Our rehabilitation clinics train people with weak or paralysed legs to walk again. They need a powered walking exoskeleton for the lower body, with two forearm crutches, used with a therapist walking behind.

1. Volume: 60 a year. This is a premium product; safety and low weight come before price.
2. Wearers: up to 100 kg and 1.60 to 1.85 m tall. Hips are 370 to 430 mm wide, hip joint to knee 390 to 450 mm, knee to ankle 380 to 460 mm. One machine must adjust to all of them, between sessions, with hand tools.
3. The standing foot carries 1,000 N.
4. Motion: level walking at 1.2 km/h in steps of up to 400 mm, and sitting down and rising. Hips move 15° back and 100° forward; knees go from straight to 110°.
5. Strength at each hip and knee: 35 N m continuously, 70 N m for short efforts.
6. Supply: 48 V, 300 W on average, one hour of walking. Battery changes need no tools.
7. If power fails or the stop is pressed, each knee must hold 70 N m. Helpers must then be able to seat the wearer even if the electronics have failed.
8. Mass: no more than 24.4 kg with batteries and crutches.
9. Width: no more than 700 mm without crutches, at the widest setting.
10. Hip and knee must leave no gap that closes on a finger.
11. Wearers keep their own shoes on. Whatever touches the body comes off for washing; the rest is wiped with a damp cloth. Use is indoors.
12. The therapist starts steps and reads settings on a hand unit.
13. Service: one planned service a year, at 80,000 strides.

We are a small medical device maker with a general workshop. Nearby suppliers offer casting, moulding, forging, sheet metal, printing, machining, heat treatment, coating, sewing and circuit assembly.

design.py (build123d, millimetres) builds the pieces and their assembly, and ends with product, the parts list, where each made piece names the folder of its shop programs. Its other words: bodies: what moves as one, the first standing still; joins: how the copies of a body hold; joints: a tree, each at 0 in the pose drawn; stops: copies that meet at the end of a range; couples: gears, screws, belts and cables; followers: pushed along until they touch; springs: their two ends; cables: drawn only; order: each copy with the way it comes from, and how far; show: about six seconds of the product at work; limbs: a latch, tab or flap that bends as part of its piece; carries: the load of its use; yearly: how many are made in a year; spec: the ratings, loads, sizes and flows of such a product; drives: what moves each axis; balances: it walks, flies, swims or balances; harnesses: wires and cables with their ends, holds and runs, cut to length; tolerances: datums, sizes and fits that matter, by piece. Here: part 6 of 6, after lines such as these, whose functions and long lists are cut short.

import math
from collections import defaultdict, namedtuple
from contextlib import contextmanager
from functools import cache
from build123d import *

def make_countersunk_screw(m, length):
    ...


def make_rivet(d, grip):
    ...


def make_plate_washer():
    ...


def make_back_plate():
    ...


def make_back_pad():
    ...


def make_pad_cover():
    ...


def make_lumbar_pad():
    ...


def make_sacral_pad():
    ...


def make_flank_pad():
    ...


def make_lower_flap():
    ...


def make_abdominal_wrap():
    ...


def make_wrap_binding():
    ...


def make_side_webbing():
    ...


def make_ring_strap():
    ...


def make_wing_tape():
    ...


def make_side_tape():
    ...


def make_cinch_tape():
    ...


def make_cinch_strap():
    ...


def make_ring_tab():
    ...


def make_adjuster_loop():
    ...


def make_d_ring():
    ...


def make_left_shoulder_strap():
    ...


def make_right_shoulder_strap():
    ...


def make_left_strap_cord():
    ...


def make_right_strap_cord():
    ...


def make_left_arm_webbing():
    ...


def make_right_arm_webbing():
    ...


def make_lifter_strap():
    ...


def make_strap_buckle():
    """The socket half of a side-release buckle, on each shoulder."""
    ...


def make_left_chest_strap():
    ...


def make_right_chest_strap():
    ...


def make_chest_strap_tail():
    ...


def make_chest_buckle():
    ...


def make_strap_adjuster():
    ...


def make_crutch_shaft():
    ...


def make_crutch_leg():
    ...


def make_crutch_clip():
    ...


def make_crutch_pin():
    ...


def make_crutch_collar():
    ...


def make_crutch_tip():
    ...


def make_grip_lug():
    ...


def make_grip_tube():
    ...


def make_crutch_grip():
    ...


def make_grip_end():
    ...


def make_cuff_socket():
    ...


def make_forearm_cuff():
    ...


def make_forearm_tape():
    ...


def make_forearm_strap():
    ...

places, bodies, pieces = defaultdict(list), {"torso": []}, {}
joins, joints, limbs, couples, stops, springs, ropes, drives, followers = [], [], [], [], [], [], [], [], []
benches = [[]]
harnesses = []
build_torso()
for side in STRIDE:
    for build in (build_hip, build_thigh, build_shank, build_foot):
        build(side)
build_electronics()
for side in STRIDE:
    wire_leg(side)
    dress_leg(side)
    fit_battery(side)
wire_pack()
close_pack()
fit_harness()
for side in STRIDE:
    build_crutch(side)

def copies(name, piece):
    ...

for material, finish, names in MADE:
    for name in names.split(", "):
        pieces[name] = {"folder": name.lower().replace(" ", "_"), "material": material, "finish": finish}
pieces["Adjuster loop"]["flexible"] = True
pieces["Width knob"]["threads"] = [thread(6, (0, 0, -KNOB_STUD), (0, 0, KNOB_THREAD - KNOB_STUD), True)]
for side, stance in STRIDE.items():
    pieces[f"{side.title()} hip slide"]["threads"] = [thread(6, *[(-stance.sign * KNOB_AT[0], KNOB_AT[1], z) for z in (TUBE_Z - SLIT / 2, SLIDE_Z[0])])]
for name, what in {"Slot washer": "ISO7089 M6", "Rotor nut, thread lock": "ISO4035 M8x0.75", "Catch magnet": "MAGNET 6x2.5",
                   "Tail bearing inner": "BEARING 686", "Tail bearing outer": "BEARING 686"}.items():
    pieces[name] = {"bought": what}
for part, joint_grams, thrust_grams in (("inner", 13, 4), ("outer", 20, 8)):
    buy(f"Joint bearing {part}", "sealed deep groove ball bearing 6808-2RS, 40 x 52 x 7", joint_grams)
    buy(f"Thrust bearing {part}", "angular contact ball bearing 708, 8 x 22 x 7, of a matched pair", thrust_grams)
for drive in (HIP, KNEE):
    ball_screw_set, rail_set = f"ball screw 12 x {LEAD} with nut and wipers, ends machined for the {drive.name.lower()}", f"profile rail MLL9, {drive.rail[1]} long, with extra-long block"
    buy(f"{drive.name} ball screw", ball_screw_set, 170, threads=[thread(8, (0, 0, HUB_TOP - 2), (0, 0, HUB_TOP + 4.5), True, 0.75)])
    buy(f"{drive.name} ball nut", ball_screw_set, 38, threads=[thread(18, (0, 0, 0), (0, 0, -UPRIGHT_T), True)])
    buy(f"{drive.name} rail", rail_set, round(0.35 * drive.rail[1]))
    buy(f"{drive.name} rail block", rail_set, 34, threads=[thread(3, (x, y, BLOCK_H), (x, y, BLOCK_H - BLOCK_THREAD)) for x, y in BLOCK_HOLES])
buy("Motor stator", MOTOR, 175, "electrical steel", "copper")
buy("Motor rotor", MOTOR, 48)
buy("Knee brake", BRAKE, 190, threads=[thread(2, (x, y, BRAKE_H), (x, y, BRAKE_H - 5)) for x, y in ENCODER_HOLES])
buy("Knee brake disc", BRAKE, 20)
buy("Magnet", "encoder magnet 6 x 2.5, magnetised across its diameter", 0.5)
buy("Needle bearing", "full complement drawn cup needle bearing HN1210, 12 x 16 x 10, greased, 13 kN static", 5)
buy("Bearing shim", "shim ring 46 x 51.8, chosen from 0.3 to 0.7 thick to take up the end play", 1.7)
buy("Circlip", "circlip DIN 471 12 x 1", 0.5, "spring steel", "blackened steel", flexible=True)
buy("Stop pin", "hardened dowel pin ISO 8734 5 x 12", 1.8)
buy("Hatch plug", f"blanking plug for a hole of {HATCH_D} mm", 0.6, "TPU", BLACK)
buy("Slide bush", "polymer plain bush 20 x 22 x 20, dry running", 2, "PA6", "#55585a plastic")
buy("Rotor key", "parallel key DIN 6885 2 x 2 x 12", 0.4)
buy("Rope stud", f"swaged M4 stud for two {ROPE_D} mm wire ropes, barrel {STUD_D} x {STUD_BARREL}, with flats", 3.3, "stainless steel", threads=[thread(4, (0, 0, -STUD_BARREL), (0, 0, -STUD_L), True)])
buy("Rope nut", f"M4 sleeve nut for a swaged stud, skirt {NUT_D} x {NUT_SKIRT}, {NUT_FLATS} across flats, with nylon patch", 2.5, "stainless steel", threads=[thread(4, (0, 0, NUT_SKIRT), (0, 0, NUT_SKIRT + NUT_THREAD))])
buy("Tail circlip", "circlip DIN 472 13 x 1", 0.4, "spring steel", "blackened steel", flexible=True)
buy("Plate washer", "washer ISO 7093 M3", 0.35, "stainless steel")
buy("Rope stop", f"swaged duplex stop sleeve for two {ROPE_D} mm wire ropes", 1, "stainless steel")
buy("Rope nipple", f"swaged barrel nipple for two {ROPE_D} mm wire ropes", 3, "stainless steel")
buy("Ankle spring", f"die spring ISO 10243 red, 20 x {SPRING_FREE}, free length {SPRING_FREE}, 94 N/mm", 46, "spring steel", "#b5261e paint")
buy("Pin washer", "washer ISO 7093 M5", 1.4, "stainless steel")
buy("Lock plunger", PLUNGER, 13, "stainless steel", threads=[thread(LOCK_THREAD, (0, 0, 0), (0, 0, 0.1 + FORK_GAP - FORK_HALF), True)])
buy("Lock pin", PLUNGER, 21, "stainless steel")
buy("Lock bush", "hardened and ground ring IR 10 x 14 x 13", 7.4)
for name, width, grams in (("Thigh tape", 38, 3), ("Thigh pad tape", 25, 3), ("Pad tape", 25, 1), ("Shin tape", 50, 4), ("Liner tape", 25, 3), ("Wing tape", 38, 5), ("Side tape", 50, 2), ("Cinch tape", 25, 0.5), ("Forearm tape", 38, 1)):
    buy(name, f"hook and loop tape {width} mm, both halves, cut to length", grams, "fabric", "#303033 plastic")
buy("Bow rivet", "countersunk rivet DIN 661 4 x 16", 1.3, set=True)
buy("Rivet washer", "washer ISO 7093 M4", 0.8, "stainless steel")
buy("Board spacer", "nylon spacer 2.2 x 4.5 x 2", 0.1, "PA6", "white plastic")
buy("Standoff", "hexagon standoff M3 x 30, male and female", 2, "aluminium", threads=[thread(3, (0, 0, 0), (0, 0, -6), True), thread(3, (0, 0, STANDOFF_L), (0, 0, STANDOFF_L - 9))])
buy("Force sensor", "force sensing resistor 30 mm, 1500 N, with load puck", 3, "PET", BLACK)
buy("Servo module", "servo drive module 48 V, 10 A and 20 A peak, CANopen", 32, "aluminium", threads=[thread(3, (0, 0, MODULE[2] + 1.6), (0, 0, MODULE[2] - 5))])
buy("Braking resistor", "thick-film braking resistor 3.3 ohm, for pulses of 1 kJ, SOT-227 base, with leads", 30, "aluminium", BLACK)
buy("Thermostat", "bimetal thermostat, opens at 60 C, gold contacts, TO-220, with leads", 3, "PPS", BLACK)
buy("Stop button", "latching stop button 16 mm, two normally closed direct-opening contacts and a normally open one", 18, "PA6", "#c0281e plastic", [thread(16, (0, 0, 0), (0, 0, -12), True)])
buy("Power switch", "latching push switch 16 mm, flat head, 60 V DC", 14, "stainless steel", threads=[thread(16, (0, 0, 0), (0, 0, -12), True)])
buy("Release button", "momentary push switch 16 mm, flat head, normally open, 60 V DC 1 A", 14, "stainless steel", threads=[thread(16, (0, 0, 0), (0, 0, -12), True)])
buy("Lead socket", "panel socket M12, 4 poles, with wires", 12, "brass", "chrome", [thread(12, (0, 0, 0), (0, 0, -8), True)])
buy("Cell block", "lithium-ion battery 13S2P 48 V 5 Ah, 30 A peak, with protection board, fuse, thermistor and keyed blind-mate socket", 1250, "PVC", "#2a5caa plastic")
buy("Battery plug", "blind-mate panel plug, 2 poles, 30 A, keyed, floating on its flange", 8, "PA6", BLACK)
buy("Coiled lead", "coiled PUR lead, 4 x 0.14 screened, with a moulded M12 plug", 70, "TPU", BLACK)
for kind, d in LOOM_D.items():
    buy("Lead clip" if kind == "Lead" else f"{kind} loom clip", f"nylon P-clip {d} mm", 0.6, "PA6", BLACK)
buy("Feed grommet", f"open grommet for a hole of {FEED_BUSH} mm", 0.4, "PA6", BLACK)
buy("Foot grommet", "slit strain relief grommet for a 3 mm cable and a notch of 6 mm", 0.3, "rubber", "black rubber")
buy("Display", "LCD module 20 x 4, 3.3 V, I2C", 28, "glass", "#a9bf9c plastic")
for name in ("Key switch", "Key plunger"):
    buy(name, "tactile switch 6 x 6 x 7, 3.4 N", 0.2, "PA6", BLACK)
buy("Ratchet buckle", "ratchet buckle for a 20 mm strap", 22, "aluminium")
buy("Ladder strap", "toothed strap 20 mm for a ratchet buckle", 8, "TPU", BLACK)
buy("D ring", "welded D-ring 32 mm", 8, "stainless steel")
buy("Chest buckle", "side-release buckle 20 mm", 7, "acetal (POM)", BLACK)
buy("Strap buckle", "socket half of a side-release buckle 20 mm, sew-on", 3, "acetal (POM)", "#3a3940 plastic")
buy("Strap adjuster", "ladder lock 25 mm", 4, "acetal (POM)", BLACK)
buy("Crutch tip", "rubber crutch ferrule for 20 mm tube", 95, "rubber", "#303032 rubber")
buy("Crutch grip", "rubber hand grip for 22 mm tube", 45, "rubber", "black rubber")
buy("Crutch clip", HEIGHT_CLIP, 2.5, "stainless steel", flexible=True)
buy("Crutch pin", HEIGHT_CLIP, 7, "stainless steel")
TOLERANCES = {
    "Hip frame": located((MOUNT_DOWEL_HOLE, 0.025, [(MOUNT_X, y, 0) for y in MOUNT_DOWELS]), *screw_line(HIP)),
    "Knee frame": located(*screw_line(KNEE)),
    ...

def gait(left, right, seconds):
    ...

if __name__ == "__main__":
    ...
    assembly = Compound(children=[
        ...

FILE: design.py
        *copies("Countersunk screw M5x25, thread lock", make_countersunk_screw(5, 25)),  # Countersunk screw M5x25, thread lock
        *copies("Back plate", make_back_plate()),  # Back plate
        *copies("Plate washer", make_plate_washer()),  # Plate washer
        *copies("Wing tape", make_wing_tape()),  # Wing tape
        *copies("Back pad", make_back_pad()),  # Back pad
        *copies("Pad cover", make_pad_cover()),  # Pad cover
        *copies("Lumbar pad", make_lumbar_pad()),  # Lumbar pad
        *copies("Sacral pad", make_sacral_pad()),  # Sacral pad
        *copies("Flank pad", make_flank_pad()),  # Flank pad
        *copies("Side tape", make_side_tape()),  # Side tape
        *copies("Lower flap", make_lower_flap()),  # Lower flap
        *copies("Abdominal wrap", make_abdominal_wrap()),  # Abdominal wrap
        *copies("Wrap binding", make_wrap_binding()),  # Wrap binding
        *copies("Chest buckle", make_chest_buckle()),  # Chest buckle
        *copies("Side webbing", make_side_webbing()),  # Side webbing
        *copies("Ring strap", make_ring_strap()),  # Ring strap
        *copies("Left shoulder strap", make_left_shoulder_strap()),  # Left shoulder strap
        *copies("Left strap cord", make_left_strap_cord()),  # Left strap cord
        *copies("Strap buckle", make_strap_buckle()),  # Strap buckle
        *copies("Strap adjuster", make_strap_adjuster()),  # Strap adjuster
        *copies("Adjuster loop", make_adjuster_loop()),  # Adjuster loop
        *copies("Left arm webbing", make_left_arm_webbing()),  # Left arm webbing
        *copies("Lifter strap", make_lifter_strap()),  # Lifter strap
        *copies("Left chest strap", make_left_chest_strap()),  # Left chest strap
        *copies("Right shoulder strap", make_right_shoulder_strap()),  # Right shoulder strap
        *copies("Right strap cord", make_right_strap_cord()),  # Right strap cord
        *copies("Right arm webbing", make_right_arm_webbing()),  # Right arm webbing
        *copies("Right chest strap", make_right_chest_strap()),  # Right chest strap
        *copies("Chest strap tail", make_chest_strap_tail()),  # Chest strap tail
        *copies("D ring", make_d_ring()),  # D ring
        *copies("Ring tab", make_ring_tab()),  # Ring tab
        *copies("Cinch strap", make_cinch_strap()),  # Cinch strap
        *copies("Cinch tape", make_cinch_tape()),  # Cinch tape
        *copies("Crutch shaft", make_crutch_shaft()),  # Crutch shaft
        *copies("Grip lug", make_grip_lug()),  # Grip lug
        *copies("Rivet 4x33", make_rivet(4, 33)),  # Rivet 4x33
        *copies("Grip tube", make_grip_tube()),  # Grip tube
        *copies("Crutch grip", make_crutch_grip()),  # Crutch grip
        *copies("Grip end", make_grip_end()),  # Grip end
        *copies("Cuff socket", make_cuff_socket()),  # Cuff socket
        *copies("Forearm cuff", make_forearm_cuff()),  # Forearm cuff
        *copies("Rivet 4x28", make_rivet(4, 28)),  # Rivet 4x28
        *copies("Forearm tape", make_forearm_tape()),  # Forearm tape
        *copies("Forearm strap", make_forearm_strap()),  # Forearm strap
        *copies("Crutch collar", make_crutch_collar()),  # Crutch collar
        *copies("Crutch leg", make_crutch_leg()),  # Crutch leg
        *copies("Crutch clip", make_crutch_clip()),  # Crutch clip
        *copies("Crutch pin", make_crutch_pin()),  # Crutch pin
        *copies("Crutch tip", make_crutch_tip()),  # Crutch tip
    ])

product = {
    "name": "Powered lower-body walking exoskeleton",
    "yearly": 60,
    "pieces": pieces, "bodies": bodies, "joins": joins, "joints": joints, "limbs": limbs, "stops": stops, "couples": couples, "springs": springs, "followers": followers, "drives": drives,
    # 48 V: two lithium-ion batteries, 6.5 A walking and 30 A peak, each through its plug, a 20 A fuse, a switch (Q1 and Q2, Q4 and Q5) and an ideal diode (Q3, Q6)
    # to the four servo modules; so neither battery charges the other. Above 58 V the chopper turns what the motors give back into heat in the braking resistor:
    # 1 kW, against 0.9 kW from all four drives at peak torque and full speed. It has a 6.3 A fuse, a sense line to the processor, and a thermostat in the stop circuit.
    # 48 V auxiliary: from each battery through a 1 A fuse and a diode, apart from the motors' bus, to both knee brakes (0.13 A each) and the converter.
    # Power switch: power lead, to the gate of the auxiliary supply's switch (Q7). 3.3 V: made on the control and keypad boards.
    # 5 V, 3.5 A, of which 1.1 A is drawn: servo modules' logic 0.6, eight encoders 0.17, control board 0.2, keypad 0.1, foot boards 0.01.
    # Each drive's encoders and each foot are fed through a limiter of 0.2 A, the hand controller through one of 0.3 A.
    # Hip motor, its thermistor, rotor and joint encoder: servo module A2 (left) or A3 (right), by the hip loom.
    # Knee motor, its thermistor, rotor and joint encoder: servo module A1 or A4; knee brake: Q9 and Q10, or Q11 and Q12; all by the knee loom.
    # Toe and heel sensors: sole leads to the foot board, then knee loom and board link to the processor. Keys and display: CAN, by the coiled lead.
    # Stop button: stop lead, two contacts, each latched and read on the control board. Either drops both brakes at once; once these hold, channel A (with the
    # watchdog) disables the four drives, and channel B (with the thermostat, by its lead) opens both batteries' switches through Q8.
    # Release button: power lead. While it is held and the stop button is latched, their two open contacts in series ground both brake coils through D14 and D15,
    # so helpers can seat the wearer without processor, servo modules or 5 V; in normal running the stop button's third contact blocks it.
    "cables": ropes, "harnesses": harnesses, "order": benches[0],
    "balances": True,  # it walks, and its wearer keeps the balance with the crutches
    "carries": [{"on": ["Left foot plate-1"], "newtons": 1000}],  # a wearer of 100 kg on the standing leg
    "tolerances": TOLERANCES,
    "show": [gait((22, 60), (2, 4), 0.7), gait((26, 12), (-14, 22), 0.7), gait((2, 4), (22, 60), 0.7), gait((-14, 22), (26, 12), 0.7),
             gait((4, 6), (4, 6), 0.6), gait((88, 88), (88, 88), 1.4), gait((1, 2), (17, 12), 1.4)],
    "spec": {"grams": 23000 + 1400,  # the robot with its batteries, and an estimate for the two crutches
             "volts": 48, "watts": 300, "run_hours": 1},
}
